Kick-off: compact air cylinder, 32 mm bore, 10 mm stroke

Our customer builds clamps and stop gates for a large appliance maker that reopens prices every year. They need 50,000 short double-acting air cylinders a year, each with a male rod end and a switch for each end of the stroke. Works cost, switches included, must start at €9 or less. Assembly gets two people on one shift, about four minutes a cylinder. We make small turned and moulded parts; our lathes take bar up to 42 mm.

It must:
- push 483 N (theoretical) at 6 bar, move 24 kg that runs on its own guide, and reach 500 mm/s;
- run on filtered air at 1 to 9 bar, from -5 to 70 °C, and stand 13.5 bar proof pressure;
- stop at both ends without metal striking metal;
- signal each end to a 24 V controller input over two wires, at most 100 mA, with a light, and never both ends at once. A fitter sets the switches from outside with a small screwdriver;
- hold its switch leads against 20 N of pull for each millimetre of lead diameter.

The customer's cable ducts are fixed: the rod-out lead leaves upward at the front, square to the axis; the rod-in lead leaves rearward, beside the ports.

It fits a pocket 60 x 60 mm across and 80 mm long with the rod in, leads and fittings apart, and weighs under 250 g without leads.

It mates with:
- four screws on a 34 mm square: M6 into either end, or M4 right through on 8 mm washers;
- a 22 mm locating hole, for an h9 boss 3 mm proud;
- tooling on an M10 x 1.25 thread, 15 mm long, its tip 25 mm ahead of the mounting face;
- G1/8 fittings with 5.5 mm studs, both on one side.

---

**Thrust is easy, stopping is not**

A 32 mm bore has 804 mm² of piston, so 6 bar gives 483 N and 9 bar gives 724 N. A 12 mm rod leaves 691 mm² for the return, or 415 N at 6 bar. If the seals take a tenth, I have about 435 N out and 373 N in. Lifting 24 kg takes 235 N, so even the weaker direction keeps 138 N for acceleration.

Proof pressure pushes on the rear cover over its 34 mm seat: 908 mm² x 1.35 MPa = 1.23 kN. A stop is worse. I rate the end stops at 0.15 J, and estimate 2.5 kN on a cover when that is caught at 9 bar. That figure needs a test, but both covers and the lips that hold them are sized for it.

**Where the length goes**

The rod end takes 25 mm of the 80, so the body may be 55 mm long. The usual layout is a tube between two end blocks on tie rods. Each block then carries a port: 9.7 mm of thread and 2 mm of wall on each side make nearly 14 mm. Two blocks, 10 mm of stroke and a 20.8 mm piston pack come to 58 mm. It doesn't fit, and it has more pieces to assemble.

So the ports go beside the stroke, in a rib along a one-piece body. Then the length adds up from the front: 3.3 mm for circlip and lip, 5.2 mm of cover behind them, 10 mm of stroke, 20.8 mm of pack, 4.6 mm of rear cover and 0.6 mm of rim. That is 44.5 mm.

A body cut from solid loses on cost, and its section is beyond our 42 mm bar. An aluminium 6063-T6 extrusion brings the rib and switch slots from the die, and leaves sawing, boring and drilling. In steel the body alone would weigh nearly 350 g. The screws ask for a 44 mm square: 34 mm pitch plus an 8.2 mm counterbore and 0.9 mm of wall on each side. I make it 46 mm, for the walls outside the front circlip's groove. The rib adds 6.2 mm.

Each port ends in a 2 mm airway set 2.5 mm toward the rear, so that the two open at 10.5 and 38 mm, just inside the covers. The piston seal sweeps from 21.65 to 34.8 mm and never crosses them in service. It does pass the front one at assembly, so the bore is opened there to 33.1 mm, just over the seal's free 33 mm, with ramps on both sides. Ports and airways are drilled before boring, which removes their burrs. The bore is cut to 32.04 mm, because hard anodising brings it in to size.

**Holding the ends in**

The front cover rests on a step and is held by a circlip. The lip ahead of the groove is 1.7 mm thick. With 2.5 kN spread over the clip's 316 degrees and acting at the lip's very edge, bending is 25.4 N/mm x 0.85 / (1.7²/6) = 45 MPa, where this alloy yields at about 170 MPa. This sum doesn't cover the groove's sharp corner or the wall between the groove and the switch slots, which are taken up at the end.

A second circlip at the rear would need another 3.3 mm and another bought part. I swage the body's rim over a 30 degree bevel on the rear cover instead: one press stroke and 0.6 mm of length. That choice comes from the price aim. The lip is 0.93 mm thick at its root; with the force at its tip, 23.4 N/mm x 0.6 / (0.93²/6) gives 97 MPa. Repeated stops swing that by 49 MPa to each side of its mean, near the 55 MPa of a smooth piece, and this root is bent cold. If it cracks, the air can throw out the rear cover: fatigue tests of swaged rims must settle the lip's thickness. The price is that the rear never opens again, so its O-ring can't be changed. The rod and piston seals are reached from the front.

Both covers are turned from 6061-T6. The front one has a pilot in the bore itself, so that its bush is centred on the piston's path and not by the looser seat. The rod seal sits in the locating boss, which the mounting plate demands anyway, so it costs little length.

**The moving pack**

The rod is C45, ground and hard chromed, with a soft 8 mm spigot. Magnet holder, ring magnet and piston stack on the spigot, and its end is riveted into a countersink. A nut would need a thread, a locking feature and several millimetres behind the piston; the rivet head needs 1.4 mm. At the full 2.5 kN the spigot sees 2500 / 49.9 = 50 MPa. The holder's hub is 0.15 mm longer than the magnet, so riveting squeezes aluminium and not ferrite.

The rod runs in a 6 mm PTFE-lined bush, and the piston on a split acetal ring. With the rod out their middles are only 13 mm apart, while the tip is 40.5 mm ahead of the bush. A side load at the tip thus puts four times itself on the bush. This is why the payload must keep its own guide.

Adjustable air cushions would need length and needles. I use a hard nitrile bumper at each end, standing 0.8 mm proud and snapped into an undercut. Channels in its face let air reach the whole piston when it starts from the stop.

**Two leads, two switches**

A reed contact needs no supply of its own and suits two wires. The magnet's middle moves from 23.3 to 13.3 mm behind the front face, and each reed is set 3 mm beyond its end place, at 26.3 and 10.3 mm.

One switch type for both ends would save moulds. The slim one, 5.1 mm high, lies in a narrow slot beside the rib and suits the rearward lead. For an upright lead, though, 4 mm of jacket must be gripped above a board whose top is at 3.55 mm, and the housing is too low. The rod-out switch is therefore a 9.4 mm block in a wider slot, held by a steel hook under the slot's lip. Both housings are PA6 mouldings filled with epoxy. Each lead is 2.8 mm thick, so it must stand 56 N; at an assumed bond of 2 MPa the resin holds π x 2.8 x 4 x 2 = 70 N.

**Assembly and service**

The rear cover goes in with its O-ring and is swaged. The rod pack is riveted, gets its rings and bumpers, and enters from the front. The front cover slides over the rod, the circlip snaps in, and the jam nut follows. The finished switches slide into their slots. The slim one goes in flush with the front and is slid back 16 mm on the machine. For new rod and piston seals, the circlip comes out and the pack follows. A small O-ring between spigot and piston is trapped by the rivet and stays for life.

**Against the brief**

- Push: met, 483 N theoretical; the 435 N after friction is to be tested, as is running at 1 bar.
- 24 kg and 500 mm/s: missed as a pair. At 0.15 J, 24 kg may arrive at 110 mm/s and 1.1 kg at 500 mm/s. Beyond that the load needs its own stops: 24 kg at 500 mm/s brings 3 J. A sheet, still to be written and packed with each cylinder, must therefore demand a throttle fitting in each port, set to slow the leaving air to suit the load, and a soft-start valve in the supply for the first stroke after venting, when there is no air to slow. Both belong to the machine's air line and come at extra cost; the buyer has to say whether 110 mm/s, about 0.1 s for the stroke, is enough for 24 kg. Whether the 2 mm airways pass enough air for 500 mm/s is to be tested.
- Proof pressure: to be tested, above all the bought rod and piston seals, which are rated for only 12 bar: their maker must confirm 13.5 bar, or others be chosen. Hoop stress where the switch slots leave 2.8 mm of wall over the rear seat is 1.35 x 34 / 5.6 = 8 MPa.
- Soft stops, temperature range: to be tested.
- Signals: two wires and setting by screwdriver, one cross-headed and one slotted, are provided. The boards have room for a light with its resistor and diodes, but these parts are still to be chosen, for their heat too; that circuit at 100 mA, that each reed always closes on the 5 mT or a little more I estimate at its place, where it needs 4 mT, and that the two signals never overlap, are to be tested.
- Lead pull: to be tested; 70 N calculated against 56 N.
- Lead directions: met, upward 3.4 mm behind the front face, and rearward in the slot beside the ports.
- Pocket: met, 52.2 x 53.7 x 69.5 mm of 60 x 60 x 80 mm, the height taken over the block switch's hood.
- Mass: not shown, 242 g estimated against 250 g; with only 8 g left, the first extrusions are to be weighed.
- Interfaces: met. M6 at both ends and 4.6 mm through holes sit on 34 mm, with 8.2 mm counterbores; the boss is 22 h9, 3 mm proud; the M10 x 1.25 is 15 mm long, its tip 25 mm ahead. The ports have full thread down to 6.6 mm for the 5.5 mm studs.
- Bar limit: met, the largest turned piece is 33.9 mm.
- €9: not costed; that takes prices for the extrusion and bought parts, and our own machine times. The extrusion, the swaged rear and the riveted rod serve it.
- Four minutes of assembly: to be tested. 31 pieces get under 8 s each, soldering and potting included; if timing shows more, steps must be automated. Snap-in bumpers and the absence of tie rods serve it.

Two places in the body hold the front cover in: the wall between the front port's floor and the circlip groove, and the wall between that groove and the switch slots. If either cracks, the air can throw out the front cover and the rod. A 44 mm square with a 6 mm rib would leave 0.8 mm at the port and 0.95 mm at the slots. A 2.5 kN stop, again at the lip's very edge, would pull and bend the slot wall with 25.4 / 0.95 + 25.4 x 1.325 / (0.95²/6) = 250 MPa, more than this alloy bears.

With the 46 mm square and the 6.2 mm rib both walls are 1.95 mm, and the thinnest strip, taken alone, sees 25.4 / 1.95 + 25.4 x 1.825 / (1.95²/6) = 86 MPa. Repeated stops swing that by 43 MPa to each side of its mean, where a smooth piece of this alloy bears about 55 MPa. A notch factor of 1.3 at the groove's sharp corner uses up that margin, so the corner needs a radius, which isn't in the model yet, and a new sum; then repeated stops at 2.5 kN are to be tested before release. I will watch both places in the proof and stop tests.

design.py (build123d, millimetres) builds the pieces and their assembly, and ends with product, the parts list, where each made piece names the folder of its shop programs. Its other words: bodies: what moves as one, the first standing still; joins: how the copies of a body hold; joints: a tree, each at 0 in the pose drawn; after: joints that move first; holds_by: the pair that keeps a setting, or hand, or load; flexible: thin and springy; stops: copies that meet at the end of a range; cables: drawn only; order: each copy with the way it comes from, and how far; show: about six seconds of the product at work; stands: false if it is held, hung or bolted down; mounted: what a wall, door or bench holds; set: formed after fitting; comes_out: pulls right out; in_place: wound, tied or threaded where it sits; yearly: how many are made in a year; spec: the ratings, loads, sizes and flows of such a product; turn: leaves its place by turning; drives: what moves each axis; tools: tool points with their payload. Part 1 of 2:

FILE: design.py
"""Compact double-acting air cylinder, 32 mm bore and 10 mm stroke, with a male rod end and two reed switches."""
import functools
import math

from build123d import *


# The cylinder's pieces have their axis along z; a size that ends in _AT is a depth behind the body's front face, rod in.
BORE = 32
BORE_D = BORE + 0.04  # H8 once it is hard anodised
STROKE = 10
EDGE = 0.3  # broken edges and lead-ins

# Body: the extruded section
SQUARE = 46  # with the rib's height, it leaves 1.95 of wall outside the circlip groove, under the switch slots and the front port
LENGTH = 34.5 + STROKE
BEVEL = 4.3  # leaves 1.3 of wall to the counterbores
DIE_RADIUS = 0.4  # on every corner of the section
RIB_HEIGHT = 6.2
RIB_WIDTH = 15
RIB_LEAN = 21  # degrees
HOOK_SLOT_DEPTH = 3.2  # the pair of slots in each plain face
HOOK_SLOT_MOUTH = 16.6
HOOK_SLOT_WIDTH = 19.2
HOOK_SLOT_LIP = 1.7
FIN = 1.9
SIDE_SLOT_ANGLE = 25  # degrees to either side of the rib
SIDE_SLOT_FLOOR = 19.8  # from the axis
SIDE_SLOT_WIDTH = 4.9
SIDE_SLOT_WALL = 3.9  # from the floor to the shoulders
SIDE_SLOT_MOUTH = 3.5
SIDE_SLOT_SHOULDER = 35  # degrees

# Body: mounting holes, M6 at both ends, or M4 screws right through on 8 mm washers
HOLE_PITCH = 34
HOLE_D = 4.6
MOUNT_THREAD = 6
MOUNT_THREAD_DEPTH = 16
MOUNT_DRILL = 5
MOUNT_DRILL_DEPTH = 18
MOUNT_SINK = 6.3
COUNTERBORE = 8.2
COUNTERBORE_DEPTH = 5.5
COUNTERBORE_EDGE = 0.2
DRILL_POINT = 118  # degrees

# Body: ports, G1/8 to ISO 228
PORT_AT = (8, LENGTH - 9)
PORT_THREAD = 9.73
PORT_PITCH = 0.907
PORT_THREAD_DEPTH = 8  # with the tap's lead of 1.5 pitches; the stud of an ISO 16030 fitting is 5.5 long
PORT_DRILL = 8.8
PORT_DEPTH = 9.4  # its floor stays clear of the circlip groove; a little deeper than a taper port: the taps are parallel, and need 1.5 pitches under their tip
PORT_SINK = 10.6
AIRWAY_D = 2
AIRWAY_OFFSET = 2.5  # toward the rear: each opens just inside a cover, beyond the piston seal's stroke

# Body: cover seats
SEAT_D = 34
FRONT_STEP_AT = 4.3
REAR_STEP_AT = 39.3
ENTRY_D = 33.1  # the bore's mouth, and its relief under the front airway: wider than the piston seal and the pilot's O-ring
SEAL_LEAD = 1.4  # the 20 degree ramps that close these rings to the bore
AIRWAY_RELIEF = 2.6  # long; the piston seal goes in past the front airway without touching its edge
SEAL_EXIT = 0.9  # the 30 degree ramp on which the piston seal leaves that relief when it is drawn out
REAR_MOUTH = 34.9  # wider than the rear cover's O-ring
REAR_LEAD = 1.2  # its 20 degree ramp
CLIP_AT = 1.7  # the lip before the groove is twice as thick as the groove is deep; it takes every forward stop
CLIP_GROOVE_D = 35.7  # for a 34 mm bore circlip, DIN 472
CLIP_GROOVE_WIDTH = 1.6
SWAGE_WIDTH = 1.15  # of the rim that is pushed in over the rear cover
SWAGE_DEPTH = 0.6
SWAGE_REACH = 0.6  # of the lip that it forms on the cover's bevel

# Covers
COVER_D = SEAT_D - 0.1  # anodising takes 0.03 of the play
COVER_FACE_AT = CLIP_AT + CLIP_GROOVE_WIDTH
COVER_EDGE = 0.15  # leaves the front cover a land on its step
INNER_FACE_AT = 8.5  # of the front cover
PILOT_D = BORE - 0.04  # centres the front cover in the bore itself
PILOT_RING_BORE = 29  # its O-ring stands at 32.6, and so passes the seat and the circlip groove untouched
PILOT_GROOVE_D = 29.6
PILOT_GROOVE_AT = 5.7
BOSS_D = 21.96  # locating boss, 22 h9 once it is anodised
BOSS_PROUD = 3
BOSS_EDGE = 0.4
BOSS_MOUTH = 14.5
ROD_GROOVE_D = 17
ROD_GROOVE_AT = -1.7
SEAL_GROOVE_WIDTH = 3.15  # rod seal and piston seal
ROD_HOLE = 12.5
BUSH_D = 14  # H7 seat for a wrapped bush, ISO 3547
BUSH_LENGTH = 6
BUSH_JOINT = 0.2
CORD = 1.5  # of all O-rings
COVER_RING_BORE = 31
RING_GROOVE_D = 31.6
RING_GROOVE_WIDTH = 2
RING_LAND = 1  # between the rear cover's inner face and its groove
REAR_COVER_THICK = 4.6
REAR_RIM = 3.7  # its thickness at the outside, where the bevel starts
REAR_BEVEL = 30  # degrees from its back; the swaged lip lies on it, and so is thickest at its root

# Circlip
CLIP_THICK = 1.5
CLIP_INSIDE = 30
CLIP_OFFSET = 0.8  # the ring thins toward its eyes
CLIP_GAP = 22  # degrees to each side
CLIP_EYE_ANGLE = 29.5  # degrees
CLIP_EYE_RADIUS = 15.6
CLIP_EYE_HOLE = 1.8
CLIP_LUG_RADIUS = 13.6
CLIP_LUG_WIDTH = 4.2
CLIP_CORNER = 0.8

# Rod and jam nut
ROD_NOMINAL = 12
ROD_D = ROD_NOMINAL - 0.07  # f7 once it is chromed
TIP_AT = -25
STUD_D = 10  # M10 x 1.25
STUD_PITCH = 1.25
STUD_LENGTH = 15
STUD_CHAMFER = 1
NECK_D = 9.8
COLLAR_AT = -7
COLLAR_D = 11.6
FLATS = 10  # for a 10 mm spanner
FLATS_LENGTH = 3
FLATS_ANGLE = 42  # degrees above the rib; the rod is free to turn
COLLAR_TAPER = 0.7  # leads the rod seal on
SPIGOT_HOLE = 8
SPIGOT_D = SPIGOT_HOLE - 0.03
RIVET_D = 10
RIVET_PROUD = 0.4
NUT_FLATS = 17
NUT_THICK = 6
NUT_CORNERS = 19
NUT_AT = -18.8
NUT_ANGLE = 5  # degrees

# Piston pack
BUMPER_D = 22
BUMPER_HOLE = 14
BUMPER_THICK = 2.1
BEAD_D = 23.2  # at the bumper's back; it springs under the lip of the recess
BEAD_THICK = 0.8
BUMPER_CHANNELS = 4  # they let air past a seated bumper
CHANNEL_WIDTH = 2
CHANNEL_DEPTH = 0.5
RECESS_DEPTH = 1.3
UNDERCUT_D = 23.4
UNDERCUT_WIDTH = 0.9
RELIEF_D = 29  # both ends of the pack, under the airways
RELIEF_LENGTH = 2
MAGNET_D = 31.5
MAGNET_HOLE = 21
MAGNET_THICK = 4
MAGNET_PLAY = 0.15  # on the hub and along it, so that riveting can't crack it
PISTON_D = 31.5
GUIDE_LAND = 1
GUIDE_GROOVE_D = 29
GUIDE_GROOVE_WIDTH = 4
GUIDE_PLAY = 0.05
GUIDE_GAP = 1.5
SEAL_LAND = 1.2
PISTON_GROOVE_D = 24
SPIGOT_RING_SEAT = 10.3
SEAL_WIDTH = 3
PISTON_SEAL_D = 33  # before it is squeezed into the bore
ROD_SEAL_LIP = 11.3  # before the rod spreads it
ROD_SEAL_D = 17.5  # the outer lip, before the groove squeezes it

BUMPER_PROUD = BUMPER_THICK - RECESS_DEPTH
HOLDER_AT = INNER_FACE_AT + STROKE + BUMPER_PROUD
HOLDER_LENGTH = RELIEF_LENGTH + MAGNET_THICK + MAGNET_PLAY
HUB_D = MAGNET_HOLE - MAGNET_PLAY
PISTON_AT = HOLDER_AT + HOLDER_LENGTH
PISTON_LENGTH = REAR_STEP_AT - BUMPER_PROUD - PISTON_AT
SEAL_GROOVE_FROM = GUIDE_LAND + GUIDE_GROOVE_WIDTH + SEAL_LAND
SHOULDER_AT = HOLDER_AT + RECESS_DEPTH
RIVET_AT = PISTON_AT + PISTON_LENGTH - RECESS_DEPTH
RIVET_SINK = (RIVET_D - SPIGOT_HOLE) / 2
MAGNET_AT = HOLDER_AT + RELIEF_LENGTH
AIRWAY_RELIEF_AT = PORT_AT[0] + AIRWAY_OFFSET - AIRWAY_RELIEF / 2
RIB_TOP = SQUARE / 2 + RIB_HEIGHT
REAR_PAD_D = COVER_D - 2 * (REAR_COVER_THICK - REAR_RIM) / math.tan(math.radians(REAR_BEVEL))

# The switches' pieces run along y from the body's front face, with z away from the bore and z = 0 under the housing.
DRAFT = 0.6  # degrees
GLUE = 0.1  # bond line
LEAD_D = 2.8
LEAD_GRIP = 4  # of each jacket lies in the resin, which alone holds 70 N at 2 MPa against a pull test of 56 N
CORE_D = 0.7
BOARD_THICK = 0.8
BOARD_PLAY = 0.05  # above and below a board, at the far end of its rails
RAIL_WIDTH = 1.4  # with its root in the wall
RAIL_LEAD = 0.2
CHIP_ROOM = (1, 2, 0.7)  # across, along and above, for each small part on a board
RESISTOR_PITCH = 2.2  # from the LED
ZENER_PITCH = 3
REED_D = 1.8
REED_LENGTH = 5
REED_SPAN = 8  # between its feet: each lead is clamped on 1.3 of straight wire while it is bent
REED_WIRE = 0.35
REED_DROP = 0.95  # from the board to the capsule's axis
REED_BEYOND = 3  # a switch is set with its reed so far beyond the magnet's end place
REED_Y = MAGNET_AT + MAGNET_THICK / 2 - STROKE - REED_BEYOND  # flush with the front face, a switch reports the rod out
ROD_IN_SETTING = STROKE + 2 * REED_BEYOND  # slid back so far, it reports the rod in
WINDOW = (3, 1.3)  # the thin spot that the LED shines through
WINDOW_DEPTH = 0.1

# Block switch
BLOCK_WIDTH = 5.7
BLOCK_HEIGHT = 9.4
BLOCK_LENGTH = 21
BLOCK_BEVEL = 0.65
BLOCK_BACK_ROUND = 1.5  # from the top into the back
BLOCK_CORNER = 0.8  # from the sides into the back
BLOCK_WALL = 0.8
BLOCK_ROOM_CORNER = 0.7
BLOCK_LIFT = 0.2  # above the slot's floor
BLOCK_PLAY = 0.05  # beside the fin
BLOCK_CAP_THICK = 0.7
BLOCK_CAP_EDGE = 0.2
BLOCK_CAP_PLUG = 1
BLOCK_PLUG_WALL = 0.6
BLOCK_HOOD = (4.4, 6.2, 1.3)  # the cap's top, round the lead: across, along and high
BLOCK_NECK = 2.5  # the hood's hole narrows to an edge that bites into the jacket and keeps the resin in
BLOCK_FILL = [(2, 6.4), (1.2, 1.9)]  # filling hole and vent in the back: across and height
BLOCK_RAILS = (1.1, 1, 1.9)  # their tips from the middle, their height and their front end
BLOCK_LEAD_Y = 3.4
BLOCK_CORE_PITCH = 1.3
BLOCK_LED_Y = 17.8
BLOCK_ZENER_Y = 10
BLOCK_BOARD_WIDTH = 3.4
BLOCK_BOARD_Z = 2.9  # its underside
LUG_REACH = 6
LUG_LENGTH = 6.4
LUG_Y = 7.5
LUG_Z = 4.3
LUG_CORNER = 1.2
CLAMP_SCREW = 2  # M2
CLAMP_SCREW_PITCH = 0.4
CLAMP_SCREW_LENGTH = 5
CLAMP_SCREW_X = -5.6
CLAMP_SCREW_HOLE = 2.4
HEAD_POCKET = 4.4
HEAD_POCKET_DEPTH = 2.1  # the head stays off its floor
CLAMP_LENGTH = 4.4
CLAMP_REACH = 4.7
CLAMP_NUT = 2.2  # the tapped leg
CLAMP_WEB = 1.3
CLAMP_HOOK = 1.2
CLAMP_HOOK_REACH = 2.6
CLAMP_PLAY = 0.1  # to each wall of its pocket
STAKE = (3, 0.6, 0.6)  # two ribs of the lug, melted in under the tapped leg: along, wide and high

BLOCK_BOARD_Y = BLOCK_CAP_THICK + GLUE
BLOCK_ROOM_END = BLOCK_LENGTH - BLOCK_WALL
BLOCK_BOARD_LENGTH = BLOCK_ROOM_END - BLOCK_BOARD_Y
BLOCK_X = -(FIN / 2 + BLOCK_PLAY + BLOCK_WIDTH / 2)
BLOCK_Z = SQUARE - HOOK_SLOT_DEPTH + BLOCK_LIFT
LIP_TOP = SQUARE - BLOCK_Z
LIP_UNDER = LIP_TOP - HOOK_SLOT_LIP
CLAMP_POCKET = (CLAMP_REACH + CLAMP_PLAY, CLAMP_LENGTH + 2 * CLAMP_PLAY, CLAMP_NUT)
STAKE_X = (STAKE[0] - BLOCK_WIDTH) / 2 - CLAMP_POCKET[0]

# Slim switch
SLIM_WIDTH = 4.4
SLIM_HEIGHT = 5.1
SLIM_RIDGE = 3.2
SLIM_LENGTH = 24.4
SLIM_WALL = 0.62
SLIM_NOSE = 4.4  # solid round the set screw
SLIM_BEVEL = 0.4  # across the top of the nose
SLIM_LIFT = 0.3  # the set screw lifts it against the slot's shoulders
SLIM_DIMPLE = (0.7, 0.2, 1.6)  # in the nose: across, deep and its height
SLIM_CAP_LENGTH = 2.2
SLIM_PRONG = (0.8, 0.45, 0.9)  # two on the cap, beside the lead: width at the foot and at the top, and height
SLIM_PRONG_LEAD = 0.1
SLIM_RAILS = (1, 2.6, 19.6)  # their tips from the middle, their height and their rear end
SLIM_LEAD_Z = 2.8
SLIM_CORE_PITCH = 0.85
SLIM_LED_Y = 8.4
SLIM_ZENER_Y = 12.3
SLIM_BOARD_WIDTH = 2.6
SLIM_BOARD_LENGTH = 14.6
SLIM_BOARD_Z = 2.75  # its underside
SLIM_PAD_Y = 17.5
SET_SCREW = 2.5  # M2.5
SET_SCREW_PITCH = 0.45
SET_SCREW_LENGTH = 6
SET_SCREW_Y = 2
SET_SCREW_SLOT = (0.4, 0.9)

BLOCK_CHIPS, SLIM_CHIPS = ([led, led - RESISTOR_PITCH, zener - ZENER_PITCH / 2, zener + ZENER_PITCH / 2]  # LED, resistor and two Zener diodes
                           for led, zener in ((BLOCK_LED_Y, BLOCK_ZENER_Y), (SLIM_LED_Y, SLIM_ZENER_Y)))
BLOCK_CORE_TOP = BLOCK_HEIGHT - LEAD_GRIP
SLIM_CORE_Z = SLIM_BOARD_Z + BOARD_THICK + CORE_D / 2
SLIM_CORE_END = SLIM_LENGTH - LEAD_GRIP

ON_FLOOR = (Align.CENTER, Align.CENTER, Align.MIN)
HANGING = (Align.CENTER, Align.CENTER, Align.MAX)
FROM_FRONT = (Align.CENTER, Align.MIN, Align.MIN)


def tan(degrees):
    return math.tan(math.radians(degrees))


def outline(plane, *corners):
    with BuildSketch(plane) as sketch:
        with BuildLine():
            Polyline(*corners, close=True)
        make_face()
    return sketch.sketch


def half_section(*corners):
    """What is revolved about z, from (diameter, z) corners."""
    return outline(Plane.XZ, *[(d / 2, z) for d, z in corners])


def band(inside, outside, start, width):
    """The half section of a plain ring or groove."""
    return half_section((inside, start), (outside, start), (outside, start + width), (inside, start + width))


def across(y):
    """The plane across a switch at y: sketches have x across and z up, and its normal points to the front."""
    return Plane.XZ.offset(-y)


def both_sides(*corners):
    return [*corners, *[(-x, z) for x, z in reversed(corners)]]


def side_slot_shoulder(width):
    """How far above a side slot's floor its shoulders have closed to this width."""
    return SIDE_SLOT_WALL + (SIDE_SLOT_WIDTH - width) / 2 / tan(SIDE_SLOT_SHOULDER)


def body_section():
    """The extrusion's outside, with the rib toward +x."""
    half, floor = SQUARE / 2, SQUARE / 2 - HOOK_SLOT_DEPTH
    rib_root = RIB_WIDTH / 2 + RIB_HEIGHT * tan(RIB_LEAN)
    neck = side_slot_shoulder(SIDE_SLOT_MOUTH)
    side_slot = both_sides((SIDE_SLOT_WIDTH / 2, 0), (SIDE_SLOT_WIDTH / 2, SIDE_SLOT_WALL), (SIDE_SLOT_MOUTH / 2, neck), (SIDE_SLOT_MOUTH / 2, 2 * neck))
    with BuildSketch() as section:
        Rectangle(SQUARE, SQUARE)
        chamfer(section.vertices(), BEVEL)
        Polygon((half, -rib_root), (RIB_TOP, -RIB_WIDTH / 2), (RIB_TOP, RIB_WIDTH / 2), (half, rib_root), align=None)
        with PolarLocations(floor, 3, start_angle=90, angular_range=270):
            Rectangle(HOOK_SLOT_DEPTH, HOOK_SLOT_MOUTH, align=(Align.MIN, Align.CENTER), mode=Mode.SUBTRACT)
            Rectangle(HOOK_SLOT_DEPTH - HOOK_SLOT_LIP, HOOK_SLOT_WIDTH, align=(Align.MIN, Align.CENTER), mode=Mode.SUBTRACT)
            Rectangle(HOOK_SLOT_DEPTH, FIN, align=(Align.MIN, Align.CENTER))
        with PolarLocations(SIDE_SLOT_FLOOR, 2, start_angle=-SIDE_SLOT_ANGLE, angular_range=4 * SIDE_SLOT_ANGLE):
            Polygon(*side_slot, align=None, rotation=-90, mode=Mode.SUBTRACT)
        fillet(section.vertices(), DIE_RADIUS)
    return section.sketch


@functools.cache
def machined_body():
    """The body before its rear rim is swaged."""
    point = 1 / 2 / tan(DRILL_POINT / 2)  # a drill's cone, for each mm of diameter
    with BuildPart() as mounting_hole:
        revolve(half_section(
            (0, 0), (COUNTERBORE + 2 * COUNTERBORE_EDGE, 0), (COUNTERBORE, COUNTERBORE_EDGE), (COUNTERBORE, COUNTERBORE_DEPTH),
            (MOUNT_SINK, COUNTERBORE_DEPTH), (MOUNT_THREAD, COUNTERBORE_DEPTH + (MOUNT_SINK - MOUNT_THREAD) * point),
            (MOUNT_THREAD, MOUNT_THREAD_DEPTH), (MOUNT_DRILL, MOUNT_THREAD_DEPTH), (MOUNT_DRILL, MOUNT_DRILL_DEPTH),
            (HOLE_D, MOUNT_DRILL_DEPTH + (MOUNT_DRILL - HOLE_D) * point), (HOLE_D, LENGTH / 2), (0, LENGTH / 2)), Axis.Z)
        mirror(about=Plane.XY.offset(LENGTH / 2))
    with BuildPart() as body:
        extrude(body_section(), LENGTH)
        chamfer(body.faces().filter_by(Plane.XY).edges(), EDGE)
        # Bore, with a seat for each cover
        revolve(half_section(
            (0, 0), (SEAT_D + 2 * EDGE, 0), (SEAT_D, EDGE), (SEAT_D, FRONT_STEP_AT), (ENTRY_D, FRONT_STEP_AT),
            (BORE_D, FRONT_STEP_AT + SEAL_LEAD), (BORE_D, REAR_STEP_AT), (SEAT_D, REAR_STEP_AT), (SEAT_D, LENGTH - REAR_LEAD),
            (REAR_MOUTH, LENGTH), (0, LENGTH)), Axis.Z, mode=Mode.SUBTRACT)
        # Relief under the front airway
        start, end = AIRWAY_RELIEF_AT, AIRWAY_RELIEF_AT + AIRWAY_RELIEF
        revolve(half_section(
            (0, start - SEAL_EXIT), (BORE_D, start - SEAL_EXIT), (ENTRY_D, start), (ENTRY_D, end), (BORE_D, end + SEAL_LEAD), (0, end + SEAL_LEAD)), Axis.Z, mode=Mode.SUBTRACT)
        revolve(band(BORE, CLIP_GROOVE_D, CLIP_AT, CLIP_GROOVE_WIDTH), Axis.Z, mode=Mode.SUBTRACT)
        with GridLocations(HOLE_PITCH, HOLE_PITCH, 2, 2):
            add(mounting_hole.part, mode=Mode.SUBTRACT)
        with Locations(*[Plane((RIB_TOP, 0, at), z_dir=(1, 0, 0)) for at in PORT_AT]):
            CounterSinkHole(PORT_THREAD / 2, PORT_SINK / 2, PORT_THREAD_DEPTH, counter_sink_angle=90)
            Hole(PORT_DRILL / 2, PORT_DEPTH)
        with Locations(*[Plane((RIB_TOP, 0, at + AIRWAY_OFFSET), z_dir=(1, 0, 0)) for at in PORT_AT]):
            Hole(AIRWAY_D / 2, RIB_TOP - BORE / 4)
    return body.part


def make_body():
    rim = LENGTH - SWAGE_DEPTH
    with BuildPart() as body:
        add(machined_body())
        # The rear rim, pressed down and in over the cover
        revolve(band(BORE, SEAT_D + 2 * SWAGE_WIDTH, rim, SWAGE_DEPTH), Axis.Z, mode=Mode.SUBTRACT)
        root, tip = [(d, REAR_STEP_AT + REAR_RIM + (COVER_D - d) / 2 * tan(REAR_BEVEL)) for d in (SEAT_D + SWAGE_WIDTH, SEAT_D - 2 * SWAGE_REACH)]
        revolve(half_section(tip, root, (root[0], rim), (tip[0], rim)), Axis.Z)
    return body.part


def make_front_cover():
    nose, inner, bush_at = -BOSS_PROUD, INNER_FACE_AT, INNER_FACE_AT - BUSH_LENGTH
    with BuildPart() as cover:
        revolve(half_section(
            (0, nose), (BOSS_D - 2 * BOSS_EDGE, nose), (BOSS_D, nose + BOSS_EDGE), (BOSS_D, COVER_FACE_AT), (COVER_D, COVER_FACE_AT),
            (COVER_D, FRONT_STEP_AT - COVER_EDGE), (COVER_D - 2 * COVER_EDGE, FRONT_STEP_AT), (PILOT_D, FRONT_STEP_AT),
            (PILOT_D, inner - EDGE), (PILOT_D - 2 * EDGE, inner), (0, inner)), Axis.Z)
        # Mouth for the wiper lip, and the seat of the bush
        revolve(half_section(
            (0, nose), (BOSS_MOUTH + EDGE, nose), (BOSS_MOUTH, nose + EDGE / 2), (BOSS_MOUTH, ROD_GROOVE_AT), (ROD_HOLE, ROD_GROOVE_AT),
            (ROD_HOLE, bush_at), (BUSH_D, bush_at), (BUSH_D, inner - EDGE), (BUSH_D + 2 * EDGE, inner), (0, inner)), Axis.Z, mode=Mode.SUBTRACT)
        revolve(band(0, ROD_GROOVE_D, ROD_GROOVE_AT, SEAL_GROOVE_WIDTH), Axis.Z, mode=Mode.SUBTRACT)
        revolve(band(PILOT_GROOVE_D, SEAT_D, PILOT_GROOVE_AT, RING_GROOVE_WIDTH), Axis.Z, mode=Mode.SUBTRACT)
    return cover.part


def make_rear_cover():
    """Its inner face is z = 0"""
    with BuildPart() as cover:
        revolve(half_section(
            (0, 0), (COVER_D - 2 * EDGE, 0), (COVER_D, EDGE), (COVER_D, REAR_RIM), (REAR_PAD_D, REAR_COVER_THICK), (0, REAR_COVER_THICK)), Axis.Z)
        revolve(band(RING_GROOVE_D, SEAT_D, RING_LAND, RING_GROOVE_WIDTH), Axis.Z, mode=Mode.SUBTRACT)
    return cover.part


def machined_rod(end_at):
    """The rod with a plain spigot that ends at this depth."""
    thread_end, flats_end = TIP_AT + STUD_LENGTH, COLLAR_AT + FLATS_LENGTH
    with BuildPart() as rod:
        revolve(half_section(
            (0, TIP_AT), (STUD_D - 2 * STUD_CHAMFER, TIP_AT), (STUD_D, TIP_AT + STUD_CHAMFER), (STUD_D, thread_end), (NECK_D, thread_end + EDGE),
            (NECK_D, COLLAR_AT), (COLLAR_D - 2 * EDGE, COLLAR_AT), (COLLAR_D, COLLAR_AT + EDGE), (COLLAR_D, flats_end),
            (ROD_D, flats_end + COLLAR_TAPER), (ROD_D, SHOULDER_AT), (SPIGOT_D, SHOULDER_AT), (SPIGOT_D, end_at - EDGE),
            (SPIGOT_D - 2 * EDGE, end_at), (0, end_at)), Axis.Z)
        with Locations((0, 0, COLLAR_AT)), PolarLocations(FLATS / 2, 2):
            Box(ROD_D, ROD_D, FLATS_LENGTH, align=(Align.MIN, Align.CENTER, Align.MIN), mode=Mode.SUBTRACT)
    return rod.part


def make_rod():
    with BuildPart() as rod:
        add(machined_rod(RIVET_AT))
        # The spigot's end, riveted into the piston's countersink
        revolve(half_section(
            (0, RIVET_AT - RIVET_SINK), (SPIGOT_D, RIVET_AT - RIVET_SINK), (RIVET_D, RIVET_AT),
            (RIVET_D - 2 * RIVET_PROUD, RIVET_AT + RIVET_PROUD), (0, RIVET_AT + RIVET_PROUD)), Axis.Z)
    return rod.part


def make_magnet_holder():
    """Its front face is z = 0"""
    with BuildPart() as holder:
        revolve(half_section(
            (0, 0), (RELIEF_D - 2 * EDGE, 0), (RELIEF_D, EDGE), (RELIEF_D, RELIEF_LENGTH), (HUB_D, RELIEF_LENGTH),
            (HUB_D, HOLDER_LENGTH - EDGE), (HUB_D - 2 * EDGE, HOLDER_LENGTH), (0, HOLDER_LENGTH)), Axis.Z)
        # Recess for the bumper, and the bore for the spigot
        revolve(half_section(
            (0, 0), (BUMPER_D + EDGE, 0), (BUMPER_D, EDGE / 2), (BUMPER_D, RECESS_DEPTH), (SPIGOT_HOLE + 2 * EDGE, RECESS_DEPTH),
            (SPIGOT_HOLE, RECESS_DEPTH + EDGE), (SPIGOT_HOLE, HOLDER_LENGTH), (0, HOLDER_LENGTH)), Axis.Z, mode=Mode.SUBTRACT)
        revolve(band(0, UNDERCUT_D, RECESS_DEPTH - UNDERCUT_WIDTH, UNDERCUT_WIDTH), Axis.Z, mode=Mode.SUBTRACT)
    return holder.part


def make_piston():
    """Its front face is z = 0"""
    back, step, floor = PISTON_LENGTH, PISTON_LENGTH - RELIEF_LENGTH, PISTON_LENGTH - RECESS_DEPTH
    with BuildPart() as piston:
        revolve(half_section(
            (0, 0), (PISTON_D - 2 * EDGE, 0), (PISTON_D, EDGE), (PISTON_D, step - EDGE), (PISTON_D - 2 * EDGE, step), (RELIEF_D, step),
            (RELIEF_D, back - EDGE), (RELIEF_D - 2 * EDGE, back), (0, back)), Axis.Z)
        # O-ring seat, bore, countersink for the rivet head and recess for the bumper
        revolve(half_section(
            (0, 0), (SPIGOT_RING_SEAT + 2 * EDGE, 0), (SPIGOT_RING_SEAT, EDGE), (SPIGOT_RING_SEAT, RING_GROOVE_WIDTH),
            (SPIGOT_HOLE, RING_GROOVE_WIDTH), (SPIGOT_HOLE, floor - RIVET_SINK), (RIVET_D, floor), (BUMPER_D, floor),
            (BUMPER_D, back - EDGE / 2), (BUMPER_D + EDGE, back), (0, back)), Axis.Z, mode=Mode.SUBTRACT)
        revolve(band(0, UNDERCUT_D, floor, UNDERCUT_WIDTH), Axis.Z, mode=Mode.SUBTRACT)
        revolve(band(GUIDE_GROOVE_D, BORE, GUIDE_LAND, GUIDE_GROOVE_WIDTH), Axis.Z, mode=Mode.SUBTRACT)
        revolve(band(PISTON_GROOVE_D, BORE, SEAL_GROOVE_FROM, SEAL_GROOVE_WIDTH), Axis.Z, mode=Mode.SUBTRACT)
    return piston.part


def make_bumper():
    """Hard nitrile, 90 Shore A; its back is z = 0"""
    with BuildPart() as bumper:
        revolve(band(BUMPER_HOLE, BUMPER_D, 0, BUMPER_THICK), Axis.Z)
        revolve(half_section((BUMPER_D, 0), (BEAD_D, 0), (BEAD_D, BEAD_THICK), (BUMPER_D, BEAD_THICK)), Axis.Z)
        fillet(bumper.edges().group_by(Axis.Z)[-1], EDGE)
        with Locations((0, 0, BUMPER_THICK)), PolarLocations(BUMPER_D / 2, BUMPER_CHANNELS, start_angle=45):
            Box(BUMPER_D / 2, CHANNEL_WIDTH, CHANNEL_DEPTH, align=HANGING, mode=Mode.SUBTRACT)
    return bumper.part


def make_magnet():
    """Bonded ferrite, magnetised along the axis"""
    with BuildPart() as magnet:
        revolve(band(MAGNET_HOLE, MAGNET_D, 0, MAGNET_THICK), Axis.Z)
        chamfer(magnet.edges().filter_by(GeomType.CIRCLE), EDGE)
    return magnet.part


def make_guide_ring():
    """A split band that keeps the piston off the bore"""
    with BuildPart() as ring:
        revolve(band(GUIDE_GROOVE_D + GUIDE_PLAY, BORE - GUIDE_PLAY, GUIDE_PLAY, GUIDE_GROOVE_WIDTH - 2 * GUIDE_PLAY), Axis.Z)
        with Locations((0, -BORE / 2, GUIDE_GROOVE_WIDTH / 2)):
            Box(GUIDE_GAP, BORE / 4, BORE / 2, rotation=(0, 45, 0), mode=Mode.SUBTRACT)  # scarf joint
    return ring.part


def make_piston_seal():
    """A two-way profile ring with a waist, and a grease groove between its two beads; its middle is z = 0"""
    half, depth = SEAL_WIDTH / 2, PISTON_SEAL_D - PISTON_GROOVE_D
    side = [(PISTON_GROOVE_D, half / 2), (PISTON_GROOVE_D + 0.1 * depth, half), (PISTON_GROOVE_D + 0.25 * depth, half),
            (PISTON_GROOVE_D + 0.45 * depth, half / 2), (PISTON_GROOVE_D + 0.65 * depth, half), (PISTON_SEAL_D - 0.2 * depth, half),
            (PISTON_SEAL_D, 0.65 * half), (PISTON_SEAL_D, 0.35 * half)]
    with BuildPart() as seal:
        revolve(half_section(*side, (BORE - EDGE, 0), *[(d, -z) for d, z in reversed(side)]), Axis.Z)
    return seal.part


def make_rod_seal():
    """A U-cup that opens toward the air, with a wiper lip in front; its heel is z = 0."""
    wiper, middle = 2 * EDGE, (ROD_NOMINAL + ROD_GROOVE_D) / 2
    with BuildPart() as seal:
        revolve(half_section(
            (ROD_D, -wiper), (ROD_D + 3 * EDGE, -wiper), (BOSS_MOUTH - EDGE, -EDGE), (BOSS_MOUTH - EDGE, 0), (ROD_GROOVE_D, 0),
            (ROD_GROOVE_D, 3 * EDGE), (ROD_SEAL_D, SEAL_WIDTH - 3 * EDGE), (ROD_SEAL_D, SEAL_WIDTH - EDGE), (ROD_GROOVE_D, SEAL_WIDTH),
            (middle + 1, SEAL_WIDTH), (middle + EDGE, SEAL_WIDTH / 2), (middle - EDGE, SEAL_WIDTH / 2), (middle - 1.5, SEAL_WIDTH),
            (ROD_D, SEAL_WIDTH), (ROD_SEAL_LIP, SEAL_WIDTH - EDGE), (ROD_SEAL_LIP, SEAL_WIDTH - 3 * EDGE), (ROD_HOLE, EDGE), (ROD_D, -EDGE)), Axis.Z)
    return seal.part


def make_rod_bush():
    """A rolled, PTFE-lined strip"""
    with BuildPart() as bush:
        revolve(band(ROD_NOMINAL, BUSH_D, 0, BUSH_LENGTH), Axis.Z)
        chamfer(bush.edges().filter_by(GeomType.CIRCLE), EDGE)
        with Locations((0, -BUSH_D / 2, 0)):
            Box(BUSH_JOINT, BUSH_D / 2, BUSH_LENGTH, align=ON_FLOOR, mode=Mode.SUBTRACT)
    return bush.part


def make_cover_o_ring():
    """Stretched a little, to the middle of its gland"""
    with BuildPart() as ring:
        Torus((RING_GROOVE_D + CORD) / 2 - EDGE / 2, CORD / 2)
    return ring.part


def make_pilot_o_ring():
    """It seals the front cover in the bore, stretched a little to the middle of its gland"""
    with BuildPart() as ring:
        Torus((PILOT_GROOVE_D + CORD) / 2 - EDGE / 2, CORD / 2)
    return ring.part


def make_spigot_o_ring():
    """It stops air from passing between spigot and piston"""
    with BuildPart() as ring:
        Torus((SPIGOT_HOLE + CORD) / 2, CORD / 2)
    return ring.part


def make_circlip():
    """Sprung into its groove, with the gap toward -x."""
    with BuildPart() as clip:
        with BuildSketch() as flat:
            Circle(CLIP_GROOVE_D)
            with Locations((-CLIP_OFFSET, 0)):
                Circle(CLIP_INSIDE / 2, mode=Mode.SUBTRACT)
            with PolarLocations(CLIP_LUG_RADIUS, 2, start_angle=180 - CLIP_EYE_ANGLE, angular_range=4 * CLIP_EYE_ANGLE):
                Rectangle(CLIP_LUG_WIDTH, CLIP_LUG_WIDTH, align=(Align.MIN, Align.CENTER))
            fillet(flat.vertices().filter_by(lambda v: math.hypot(v.X, v.Y) < CLIP_INSIDE / 2 + 2 * CLIP_OFFSET and abs(v.Y) > 1), CLIP_CORNER)
            Circle(CLIP_GROOVE_D / 2, mode=Mode.INTERSECT)
            Polygon((0, 0), (-CLIP_GROOVE_D, CLIP_GROOVE_D * tan(CLIP_GAP)), (-CLIP_GROOVE_D, -CLIP_GROOVE_D * tan(CLIP_GAP)), align=None, mode=Mode.SUBTRACT)
            with PolarLocations(CLIP_EYE_RADIUS, 2, start_angle=180 - CLIP_EYE_ANGLE, angular_range=4 * CLIP_EYE_ANGLE):
                Circle(CLIP_EYE_HOLE / 2, mode=Mode.SUBTRACT)
        extrude(amount=CLIP_THICK)
    return clip.part


def make_jam_nut():
    land, sink = NUT_FLATS - 2 * EDGE, STUD_PITCH / 3
    drop = (NUT_CORNERS - land) / 2 * tan(30)
    with BuildPart() as nut:
        with BuildSketch():
            RegularPolygon(NUT_FLATS / 2, 6, major_radius=False)
        extrude(amount=NUT_THICK)
        revolve(half_section(
            (STUD_D + 2 * sink, 0), (land, 0), (NUT_CORNERS, drop), (NUT_CORNERS, NUT_THICK - drop), (land, NUT_THICK),
            (STUD_D + 2 * sink, NUT_THICK), (STUD_D, NUT_THICK - sink), (STUD_D, sink)), Axis.Z, mode=Mode.INTERSECT)
    return nut.part


def block_outline():
    """The block switch seen from the front, drafted both ways from the underside of its lug."""
    half = BLOCK_WIDTH / 2
    low, high = half - (LUG_Z - EDGE) * tan(DRAFT), half - (BLOCK_HEIGHT - BLOCK_BEVEL - LUG_Z) * tan(DRAFT)
    return both_sides((low - EDGE, 0), (low, EDGE), (half, LUG_Z), (high, BLOCK_HEIGHT - BLOCK_BEVEL), (high - BLOCK_BEVEL, BLOCK_HEIGHT))


def board_rails(far, under, tip, high, near):
    """Two pairs of ribs that run from a hollow's far wall toward its mouth; the board's edges slide between them"""
    way = (0, math.copysign(1, near - far), 0)
    with BuildPart() as rails:
        with BuildSketch(across(far)):
            with Locations((0, under + BOARD_THICK / 2)), GridLocations(2 * tip + RAIL_WIDTH, BOARD_THICK + 2 * BOARD_PLAY + high, 2, 2):
                Rectangle(RAIL_WIDTH, high)
        extrude(amount=abs(near - far), dir=way, taper=DRAFT)
        chamfer(rails.edges().group_by(Axis((0, 0, 0), way))[-1], RAIL_LEAD)
    return rails.part


def block_room(holes_to):
    """The hollow of the block housing, open at the front, with the filling hole and the vent as far as this y."""
    with BuildPart() as room:
        with BuildSketch(across(BLOCK_CAP_THICK)):
            with Locations((0, BLOCK_HEIGHT / 2)):
                RectangleRounded(BLOCK_WIDTH - 2 * BLOCK_WALL, BLOCK_HEIGHT - 2 * BLOCK_WALL, BLOCK_ROOM_CORNER)
        extrude(amount=BLOCK_ROOM_END - BLOCK_CAP_THICK, dir=(0, 1, 0), taper=DRAFT)
        add(board_rails(BLOCK_ROOM_END, BLOCK_BOARD_Z, *BLOCK_RAILS), mode=Mode.SUBTRACT)
        for d, z in BLOCK_FILL:
            with Locations(Plane((0, BLOCK_ROOM_END, z), z_dir=(0, 1, 0))):
                Cylinder(d / 2, holes_to - BLOCK_ROOM_END, align=ON_FLOOR)
    return room.part


def block_notch():
    """The lead's way through the housing's roof, open to the front; the cap's hood covers it"""
    with BuildPart() as notch:
        with BuildSketch(Plane.XY.offset(BLOCK_HEIGHT)):
            with Locations((0, BLOCK_LEAD_Y)):
                Circle(LEAD_D / 2 + GLUE)
                Rectangle(LEAD_D + 2 * GLUE, BLOCK_LEAD_Y - BLOCK_CAP_THICK, align=(Align.CENTER, Align.MAX))
        extrude(amount=-2 * BLOCK_WALL)
    return notch.part


def block_housing(staked):
    """As it is moulded, with two ribs under the lug, or with these staked in under the clamp's tapped leg."""
    side, rise = -BLOCK_WIDTH / 2, BLOCK_HEIGHT - LUG_Z
    with BuildPart() as back:
        with BuildSketch(Plane.YZ) as profile:
            Polygon((0, 0), (BLOCK_LENGTH - LUG_Z * tan(DRAFT), 0), (BLOCK_LENGTH, LUG_Z), (BLOCK_LENGTH - rise * tan(DRAFT), BLOCK_HEIGHT), (0, BLOCK_HEIGHT), align=None)
            fillet(profile.vertices().group_by(Axis.Y)[-1].sort_by(Axis.X)[-1], BLOCK_BACK_ROUND)
        extrude(amount=BLOCK_WIDTH, both=True)
    with BuildPart() as lug:
        with BuildSketch(Plane.XY.offset(LUG_Z)) as plan:
            with Locations((0, LUG_Y)):
                Rectangle(LUG_REACH - side, LUG_LENGTH, align=(Align.MAX, Align.CENTER))
            fillet(plan.vertices().group_by(Axis.X)[0], LUG_CORNER)
        extrude(amount=rise, taper=DRAFT)
        fillet(lug.edges().group_by(Axis.Z)[-1], EDGE)
    with BuildPart() as housing:
        extrude(outline(across(BLOCK_CAP_THICK), *block_outline()), BLOCK_LENGTH, dir=(0, 1, 0))
        add(back.part, mode=Mode.INTERSECT)
        # Rounded corners at the back, and the lug for the clamp screw
        with BuildSketch():
            with Locations((0, BLOCK_LENGTH - BLOCK_CORNER)):
                Rectangle(2 * BLOCK_WIDTH, 2 * BLOCK_CORNER, align=(Align.CENTER, Align.MIN))
                SlotOverall(BLOCK_WIDTH, 2 * BLOCK_CORNER, mode=Mode.SUBTRACT)
        extrude(amount=BLOCK_HEIGHT, mode=Mode.SUBTRACT)
        add(lug.part)
        with Locations((CLAMP_SCREW_X, LUG_Y, BLOCK_HEIGHT)):
            CounterBoreHole(CLAMP_SCREW_HOLE / 2, HEAD_POCKET / 2, HEAD_POCKET_DEPTH, rise)
        with Locations((side, LUG_Y, LUG_Z)):
            Box(*CLAMP_POCKET, align=(Align.MAX, Align.CENTER, Align.MIN), mode=Mode.SUBTRACT)
        with Locations((STAKE_X, LUG_Y, LUG_Z)), GridLocations(0, CLAMP_POCKET[1] + (-STAKE[1] if staked else STAKE[1]), 1, 2):
            Box(*STAKE, align=ON_FLOOR if staked else HANGING)
        add(block_room(BLOCK_LENGTH), mode=Mode.SUBTRACT)
        add(block_notch(), mode=Mode.SUBTRACT)
        # The LED's window
        with BuildSketch(Plane.XY.offset(BLOCK_HEIGHT)):
            with Locations((0, BLOCK_LED_Y)):
                SlotOverall(*WINDOW, rotation=90)
        extrude(amount=-WINDOW_DEPTH, mode=Mode.SUBTRACT)
    return housing.part


def make_block_housing():
    return block_housing(staked=True)


def make_block_cap():
    wide, long, high = BLOCK_HOOD
    with BuildPart() as cap:
        extrude(outline(across(0), *block_outline()), BLOCK_CAP_THICK, dir=(0, 1, 0))
        # Hood, which grips the lead
        with BuildSketch(across(0)) as hood:
            with Locations((0, BLOCK_HEIGHT)):
                Rectangle(wide, high, align=(Align.CENTER, Align.MIN))
            fillet(hood.vertices().group_by(Axis.Y)[-1], EDGE)
        extrude(amount=BLOCK_CAP_THICK, dir=(0, 1, 0))
        chamfer(cap.faces().sort_by(Axis.Y)[0].edges(), BLOCK_CAP_EDGE)
        extrude(hood.sketch.moved(Location((0, BLOCK_CAP_THICK, 0))), long - BLOCK_CAP_THICK, dir=(0, 1, 0), taper=DRAFT)
        fillet(cap.faces().sort_by(Axis.Y)[-1].edges().filter_by(lambda edge: edge.center().Z > BLOCK_HEIGHT + EDGE), BLOCK_CAP_EDGE)
        with Locations((0, BLOCK_LEAD_Y, BLOCK_HEIGHT)):
            Cone(BLOCK_NECK / 2, LEAD_D / 2 + GLUE, high, align=ON_FLOOR, mode=Mode.SUBTRACT)
        # Plug, which locates it in the housing's mouth, with a slot that holds the board's front end
        with BuildSketch(across(BLOCK_CAP_THICK)):
            with Locations((0, BLOCK_HEIGHT / 2)):
                RectangleRounded(BLOCK_WIDTH - 2 * (BLOCK_WALL + GLUE), BLOCK_HEIGHT - 2 * (BLOCK_WALL + GLUE), BLOCK_ROOM_CORNER)
                inset = 2 * (BLOCK_WALL + GLUE + BLOCK_PLUG_WALL)
                RectangleRounded(BLOCK_WIDTH - inset, BLOCK_HEIGHT - inset, EDGE, mode=Mode.SUBTRACT)
            with Locations((0, BLOCK_BOARD_Z + BOARD_THICK / 2)):
                Rectangle(BLOCK_WIDTH, BOARD_THICK + 2 * BOARD_PLAY, mode=Mode.SUBTRACT)
        extrude(amount=BLOCK_CAP_PLUG, dir=(0, 1, 0))
        chamfer(cap.edges().filter_by_position(Axis.Z, 0, BLOCK_HEIGHT - EDGE).group_by(Axis.Y)[-1], RAIL_LEAD)
    return cap.part


def make_hook_clamp():
    """A C round the slot's lip: the screw in its upper leg presses on the lip and draws the hook up under it"""
    side, top, foot = -BLOCK_WIDTH / 2, LUG_Z + CLAMP_NUT, LIP_UNDER - CLAMP_HOOK
    with BuildPart() as clamp:
        with BuildSketch(across(LUG_Y)) as section:
            Polygon((side, foot), (side, top), (side - CLAMP_REACH, top), (side - CLAMP_REACH, LUG_Z), (side - CLAMP_WEB, LUG_Z),
                    (side - CLAMP_WEB, LIP_UNDER), (side - CLAMP_HOOK_REACH, LIP_UNDER), (side - CLAMP_HOOK_REACH, foot), align=None)
            fillet(section.vertices(), EDGE)
        extrude(amount=CLAMP_LENGTH / 2, both=True)
        # Rebates for the lug's stakes
        with Locations((STAKE_X, LUG_Y, LUG_Z)), GridLocations(0, CLAMP_POCKET[1] - STAKE[1], 1, 2):
            Box(STAKE[0] + 2 * CLAMP_PLAY, *STAKE[1:], align=ON_FLOOR, mode=Mode.SUBTRACT)
        with Locations((CLAMP_SCREW_X, LUG_Y, top)):
            Hole(CLAMP_SCREW / 2, CLAMP_NUT)
    return clamp.part


def make_clamp_screw():
    """ISO 7045, with a cross recess; the underside of its head is z = 0."""
    head, high = 2 * CLAMP_SCREW, 0.8 * CLAMP_SCREW
    with BuildPart() as screw:
        Cylinder(head / 2, high, align=ON_FLOOR)
        fillet(screw.edges().sort_by(Axis.Z)[-1], high / 2)
        Cylinder(CLAMP_SCREW / 2, CLAMP_SCREW_LENGTH, align=HANGING)
        chamfer(screw.edges().sort_by(Axis.Z)[0], CLAMP_SCREW / 8)
        for plane in (Plane.XZ, Plane.YZ):
            extrude(outline(plane, *both_sides((head / 16, high / 4), (head / 4, high))), head / 16, both=True, mode=Mode.SUBTRACT)
    return screw.part


def slim_outline(inset=0):
    """The slim switch seen from the front; its shoulders lie on those of the side slot."""
    drop = inset * tan(SIDE_SLOT_SHOULDER / 2)
    half, shoulder, top = SLIM_WIDTH / 2 - inset, side_slot_shoulder(SLIM_WIDTH) - SLIM_LIFT - drop, SLIM_HEIGHT - inset
    if inset:
        return both_sides((half, inset), (half, shoulder), (half - (top - shoulder) * tan(SIDE_SLOT_SHOULDER), top))
    return both_sides((half - EDGE, 0), (half, EDGE), (half, shoulder), (SLIM_RIDGE / 2, side_slot_shoulder(SLIM_RIDGE) - SLIM_LIFT), (SLIM_RIDGE / 2, top))


def slim_room():
    """The hollow of the slim housing, open at the back."""
    with BuildPart() as room:
        extrude(outline(across(SLIM_LENGTH), *slim_outline(SLIM_WALL)), SLIM_LENGTH - SLIM_NOSE, dir=(0, -1, 0), taper=DRAFT)
        add(board_rails(SLIM_NOSE, SLIM_BOARD_Z, *SLIM_RAILS), mode=Mode.SUBTRACT)
    return room.part


def make_slim_housing():
    with BuildPart() as housing:
        extrude(outline(across(0), *slim_outline()), SLIM_LENGTH, dir=(0, 1, 0))
        extrude(outline(Plane.YZ, (0, SLIM_HEIGHT - SLIM_BEVEL), (SLIM_BEVEL, SLIM_HEIGHT), (0, SLIM_HEIGHT)), SLIM_WIDTH, both=True, mode=Mode.SUBTRACT)
        add(slim_room(), mode=Mode.SUBTRACT)
        with Locations((0, SET_SCREW_Y, SLIM_HEIGHT)):
            Hole(SET_SCREW / 2)
        dimple, deep, high = SLIM_DIMPLE
        with Locations(Plane((0, 0, high), z_dir=(0, 1, 0))):
            Cone(dimple / 2, dimple / 2 - deep, deep, align=ON_FLOOR, mode=Mode.SUBTRACT)
        with BuildSketch(Plane.XY.offset(SLIM_HEIGHT)):
            with Locations((0, SLIM_LED_Y)):
                SlotOverall(*WINDOW, rotation=90)
        extrude(amount=-WINDOW_DEPTH, mode=Mode.SUBTRACT)
    return housing.part


def slim_prongs():
    """They locate the cap in the housing's mouth and anchor it in the resin"""
    foot, top, high = SLIM_PRONG
    side, floor = SLIM_WIDTH / 2 - SLIM_WALL - GLUE, SLIM_WALL + GLUE
    with BuildPart() as prongs:
        section = outline(across(SLIM_LENGTH), (side - foot, floor), (side, floor), (side, floor + high), (side - top, floor + high))
        extrude(section, LEAD_GRIP, dir=(0, -1, 0), taper=DRAFT)
        chamfer(prongs.edges().group_by(Axis.Y)[0], SLIM_PRONG_LEAD)
        mirror(about=Plane.YZ)
    return prongs.part


def make_slim_cap():
    with BuildPart() as cap:
        extrude(outline(across(SLIM_LENGTH), *slim_outline()), SLIM_CAP_LENGTH, dir=(0, 1, 0))
        add(slim_prongs())
        # Hole for the lead: the resin that the prongs displace rises in it and bonds the jacket
        with Locations(Plane((0, SLIM_LENGTH, SLIM_LEAD_Z), z_dir=(0, 1, 0))):
            Cylinder(LEAD_D / 2 + GLUE, SLIM_CAP_LENGTH, align=ON_FLOOR, mode=Mode.SUBTRACT)
    return cap.part


def make_set_screw():
    """Slotted, with a flat point at z = 0."""
    with BuildPart() as screw:
        Cylinder(SET_SCREW / 2, SET_SCREW_LENGTH, align=ON_FLOOR)
        chamfer(screw.edges().filter_by(GeomType.CIRCLE), EDGE)
        with Locations((0, 0, SET_SCREW_LENGTH)):
            Box(SET_SCREW, *SET_SCREW_SLOT, align=HANGING, mode=Mode.SUBTRACT)
    return screw.part


def make_block_board():
    """Its front end is y = 0; the lead's two cores are soldered in through holes"""
    with BuildPart() as board:
        Box(BLOCK_BOARD_WIDTH, BLOCK_BOARD_LENGTH, BOARD_THICK, align=FROM_FRONT)
        with Locations((0, BLOCK_LEAD_Y - BLOCK_BOARD_Y, BOARD_THICK)), GridLocations(BLOCK_CORE_PITCH, 0, 2, 1):
            Hole(CORE_D / 2)
    return board.part


def make_slim_board():
    """Its front end is y = 0; the lead's two cores are soldered flat on pads"""
    with BuildPart() as board:
        Box(SLIM_BOARD_WIDTH, SLIM_BOARD_LENGTH, BOARD_THICK, align=FROM_FRONT)
    return board.part


def make_reed():
    """A glass capsule along y that hangs under z = 0 on two formed leads"""
    with BuildPart() as reed:
        with Locations((0, 0, -REED_DROP)):
            Cylinder(REED_D / 2, REED_LENGTH, rotation=(90, 0, 0))
            fillet(reed.edges().filter_by(GeomType.CIRCLE), REED_D / 3)
            Box(REED_WIRE, REED_SPAN + REED_WIRE, REED_WIRE)
        with GridLocations(0, REED_SPAN, 1, 2):
            Box(REED_WIRE, REED_WIRE, REED_DROP, align=HANGING)
    return reed.part

def circuit_room(width, length, front, under, chips):
    with BuildPart() as room:
        with Locations((0, front, under)):
            Box(width, length, BOARD_THICK, align=FROM_FRONT)
        with Locations((0, REED_Y, under)):
            Box(REED_D, REED_SPAN + 2 * REED_WIRE, REED_DROP + REED_D / 2, align=HANGING)
        with Locations(*[(0, y, under + BOARD_THICK) for y in chips]):
            Box(*CHIP_ROOM, align=ON_FLOOR)
    return room.part


def make_block_potting():
    """Resin that fills the closed block housing round board, parts, cores and jacket"""
    with BuildPart() as resin:
        add(block_room(BLOCK_LENGTH - EDGE))
        add(block_notch())
        add(make_block_cap(), mode=Mode.SUBTRACT)
        add(circuit_room(BLOCK_BOARD_WIDTH, BLOCK_BOARD_LENGTH, BLOCK_BOARD_Y, BLOCK_BOARD_Z, BLOCK_CHIPS), mode=Mode.SUBTRACT)
        with Locations((0, BLOCK_LEAD_Y, BLOCK_CORE_TOP)):
            Cylinder(LEAD_D / 2, LEAD_GRIP, align=ON_FLOOR, mode=Mode.SUBTRACT)
            with GridLocations(BLOCK_CORE_PITCH, 0, 2, 1):
                Cylinder(CORE_D / 2, BLOCK_CORE_TOP - BLOCK_BOARD_Z, align=HANGING, mode=Mode.SUBTRACT)
    return resin.part


def make_slim_potting():
    """Resin that fills the slim housing round board, parts, cores and jacket, up into the cap"""
    board_end = SLIM_NOSE + SLIM_BOARD_LENGTH
    with BuildPart() as resin:
        add(slim_room())
        with Locations(Plane((0, SLIM_LENGTH, SLIM_LEAD_Z), z_dir=(0, 1, 0))):
            Cylinder(LEAD_D / 2 + GLUE, SLIM_CAP_LENGTH - EDGE, align=ON_FLOOR)
        add(slim_prongs(), mode=Mode.SUBTRACT)
        add(circuit_room(SLIM_BOARD_WIDTH, SLIM_BOARD_LENGTH, SLIM_NOSE, SLIM_BOARD_Z, SLIM_CHIPS), mode=Mode.SUBTRACT)
        with Locations(Plane((0, SLIM_CORE_END, SLIM_LEAD_Z), z_dir=(0, 1, 0))):
            Cylinder(LEAD_D / 2, LEAD_GRIP + SLIM_CAP_LENGTH, align=ON_FLOOR, mode=Mode.SUBTRACT)
        # The cores' way from the pads into the jacket
        low, top, start = SLIM_BOARD_Z + BOARD_THICK, SLIM_CORE_Z + CORE_D / 2, SLIM_PAD_Y - CORE_D
        way = outline(Plane.YZ, (start, low), (board_end, low), (SLIM_CORE_END, SLIM_LEAD_Z), (SLIM_CORE_END, top), (start, top))
        extrude(way, (SLIM_CORE_PITCH + CORE_D) / 2, both=True, mode=Mode.SUBTRACT)
    return resin.part


def on_axis(at, turn=0):
    """A place on the cylinder's axis, with z toward the rear; turn counts from the rib upward."""
    return Location((0, at, SQUARE / 2), (-90, 0, -turn))


BLOCK = Location((BLOCK_X, 0, BLOCK_Z))
SLIM = Location((0, 0, SQUARE / 2), (0, 90 - SIDE_SLOT_ANGLE, 0)) * Location((0, 0, SIDE_SLOT_FLOOR + SLIM_LIFT))

if __name__ == "__main__":
    bumper, reed = make_bumper(), make_reed()
    assembly = Compound(children=[
        on_axis(0) * make_body(),  # Body-1
        on_axis(REAR_STEP_AT) * make_rear_cover(),  # Rear cover-1
        on_axis(REAR_STEP_AT + RING_LAND + RING_GROOVE_WIDTH / 2) * make_cover_o_ring(),  # Cover O-ring-1
        on_axis(0) * make_front_cover(),  # Front cover-1
        on_axis(PILOT_GROOVE_AT + RING_GROOVE_WIDTH / 2) * make_pilot_o_ring(),  # Pilot O-ring-1
        on_axis(INNER_FACE_AT - BUSH_LENGTH) * make_rod_bush(),  # Rod bush-1
        on_axis(ROD_GROOVE_AT) * make_rod_seal(),  # Rod seal-1
        on_axis(CLIP_AT) * make_circlip(),  # Circlip-1
        on_axis(0, FLATS_ANGLE) * make_rod(),  # Rod-1
        on_axis(NUT_AT, NUT_ANGLE) * make_jam_nut(),  # Jam nut-1
        on_axis(HOLDER_AT) * make_magnet_holder(),  # Magnet holder-1
        on_axis(MAGNET_AT) * make_magnet(),  # Magnet-1
        on_axis(PISTON_AT) * make_piston(),  # Piston-1
        on_axis(PISTON_AT + RING_GROOVE_WIDTH / 2) * make_spigot_o_ring(),  # Spigot O-ring-1
        on_axis(PISTON_AT + GUIDE_LAND) * make_guide_ring(),  # Guide ring-1
        on_axis(PISTON_AT + SEAL_GROOVE_FROM + SEAL_GROOVE_WIDTH / 2) * make_piston_seal(),  # Piston seal-1
        on_axis(SHOULDER_AT) * Rotation(180, 0, 0) * bumper,  # Bumper-1
        on_axis(RIVET_AT) * bumper,  # Bumper-2
        BLOCK * make_block_housing(),  # Block housing-1
        BLOCK * make_block_cap(),  # Block cap-1
        BLOCK * Location((0, BLOCK_BOARD_Y, BLOCK_BOARD_Z)) * make_block_board(),  # Block board-1
        BLOCK * Location((0, REED_Y, BLOCK_BOARD_Z)) * reed,  # Reed-1
        BLOCK * make_block_potting(),  # Block potting-1
        BLOCK * make_hook_clamp(),  # Hook clamp-1
        BLOCK * Location((CLAMP_SCREW_X, LUG_Y, LIP_TOP + CLAMP_SCREW_LENGTH)) * make_clamp_screw(),  # Clamp screw-1
        SLIM * make_slim_housing(),  # Slim housing-1
        SLIM * make_slim_cap(),  # Slim cap-1
        SLIM * Location((0, SLIM_NOSE, SLIM_BOARD_Z)) * make_slim_board(),  # Slim board-1
        SLIM * Location((0, REED_Y, SLIM_BOARD_Z)) * reed,  # Reed-2
        SLIM * make_slim_potting(),  # Slim potting-1
        SLIM * Location((0, SET_SCREW_Y, -SLIM_LIFT), (0, 0, -30)) * make_set_screw(),  # Set screw-1
    ])


def spot(place, x, y, z):
    return [round(v, 3) for v in (place * Location((x, y, z))).position]


def lead(body, d, finish, *points):
    return {"d": d, "finish": finish, "through": [[body, *point] for point in points]}


FRONT, REAR, UP, DOWN = [0, -1, 0], [0, 1, 0], [0, 0, 1], [0, 0, -1]
SLIM_UP = [math.cos(math.radians(SIDE_SLOT_ANGLE)), 0, math.sin(math.radians(SIDE_SLOT_ANGLE))]
CORES = {"brown plastic": -0.5, "blue plastic": 0.5}  # in pitches from the middle
PUSH = math.pi / 4 * BORE ** 2 / 10  # N for each bar
WORKING_BAR, MOST_BAR, PROOF_BAR = 6, 9, 13.5
STOP_FORCE = 2500  # N on a cover, when a bumper stops its rated 0.15 J at the highest pressure
BEIGE, BLUE = "#ddd3cb plastic", "#2f4f96 plastic"

product = {
    "name": "Compact air cylinder 32 x 10 with two reed switches",
    "yearly": 50000,
    "pieces": {
        "Body": {"folder": "body", "material": "aluminium 6063-T6", "finish": "anodised aluminium", "set": True},
        "Front cover": {"folder": "front_cover", "material": "aluminium 6061-T6", "finish": "anodised aluminium"},
        "Rear cover": {"folder": "rear_cover", "material": "aluminium 6061-T6", "finish": "anodised aluminium"},
        "Rod": {"folder": "rod", "material": "steel C45", "finish": "chrome", "set": True,
                "threads": [{"male": True, "d": STUD_D, "pitch": STUD_PITCH, "from": [0, 0, TIP_AT], "to": [0, 0, TIP_AT + STUD_LENGTH]}]},
        "Piston": {"folder": "piston", "material": "aluminium 6061-T6", "finish": "aluminium"},
        "Magnet holder": {"folder": "magnet_holder", "material": "aluminium 6061-T6", "finish": "aluminium"},
        "Bumper": {"folder": "bumper", "material": "rubber NBR", "finish": "black rubber"},
        "Block housing": {"folder": "block_housing", "material": "PA6", "finish": BEIGE, "set": True},
        "Block cap": {"folder": "block_cap", "material": "PA6", "finish": BLUE},
        "Block board": {"folder": "block_board", "material": "FR4", "finish": "green plastic"},
        "Hook clamp": {"folder": "hook_clamp", "material": "alloy steel 42CrMo4", "finish": "nickel"},
        "Slim housing": {"folder": "slim_housing", "material": "PA6", "finish": BEIGE},
        "Slim cap": {"folder": "slim_cap", "material": "PA6", "finish": BLUE},
        "Slim board": {"folder": "slim_board", "material": "FR4", "finish": "green plastic"},
        "Cover O-ring": {"bought": f"ORING {COVER_RING_BORE}x{CORD}", "material": "rubber NBR", "finish": "black rubber"},
        "Pilot O-ring": {"bought": f"ORING {PILOT_RING_BORE}x{CORD}", "material": "rubber NBR", "finish": "black rubber"},
        "Spigot O-ring": {"bought": f"ORING {SPIGOT_HOLE}x{CORD}", "material": "rubber NBR", "finish": "black rubber"},
        "Piston seal": {"bought": "pneumatic two-way piston seal 32 x 24 x 3, 12 bar", "material": "rubber NBR", "finish": "black rubber", "grams": 1.2},
        "Rod seal": {"bought": "pneumatic rod seal with wiper 12 x 17 x 3, 12 bar", "material": "rubber NBR", "finish": "black rubber", "grams": 0.4},
        "Guide ring": {"bought": "split piston guide ring 32 x 29 x 4", "material": "acetal (POM)", "finish": "white plastic", "grams": 0.8, "flexible": True},
        "Rod bush": {"bought": "wrapped composite bush 12 x 14 x 6", "material": "mild steel strip with sintered bronze and PTFE lining", "finish": "bronze", "grams": 1.8},
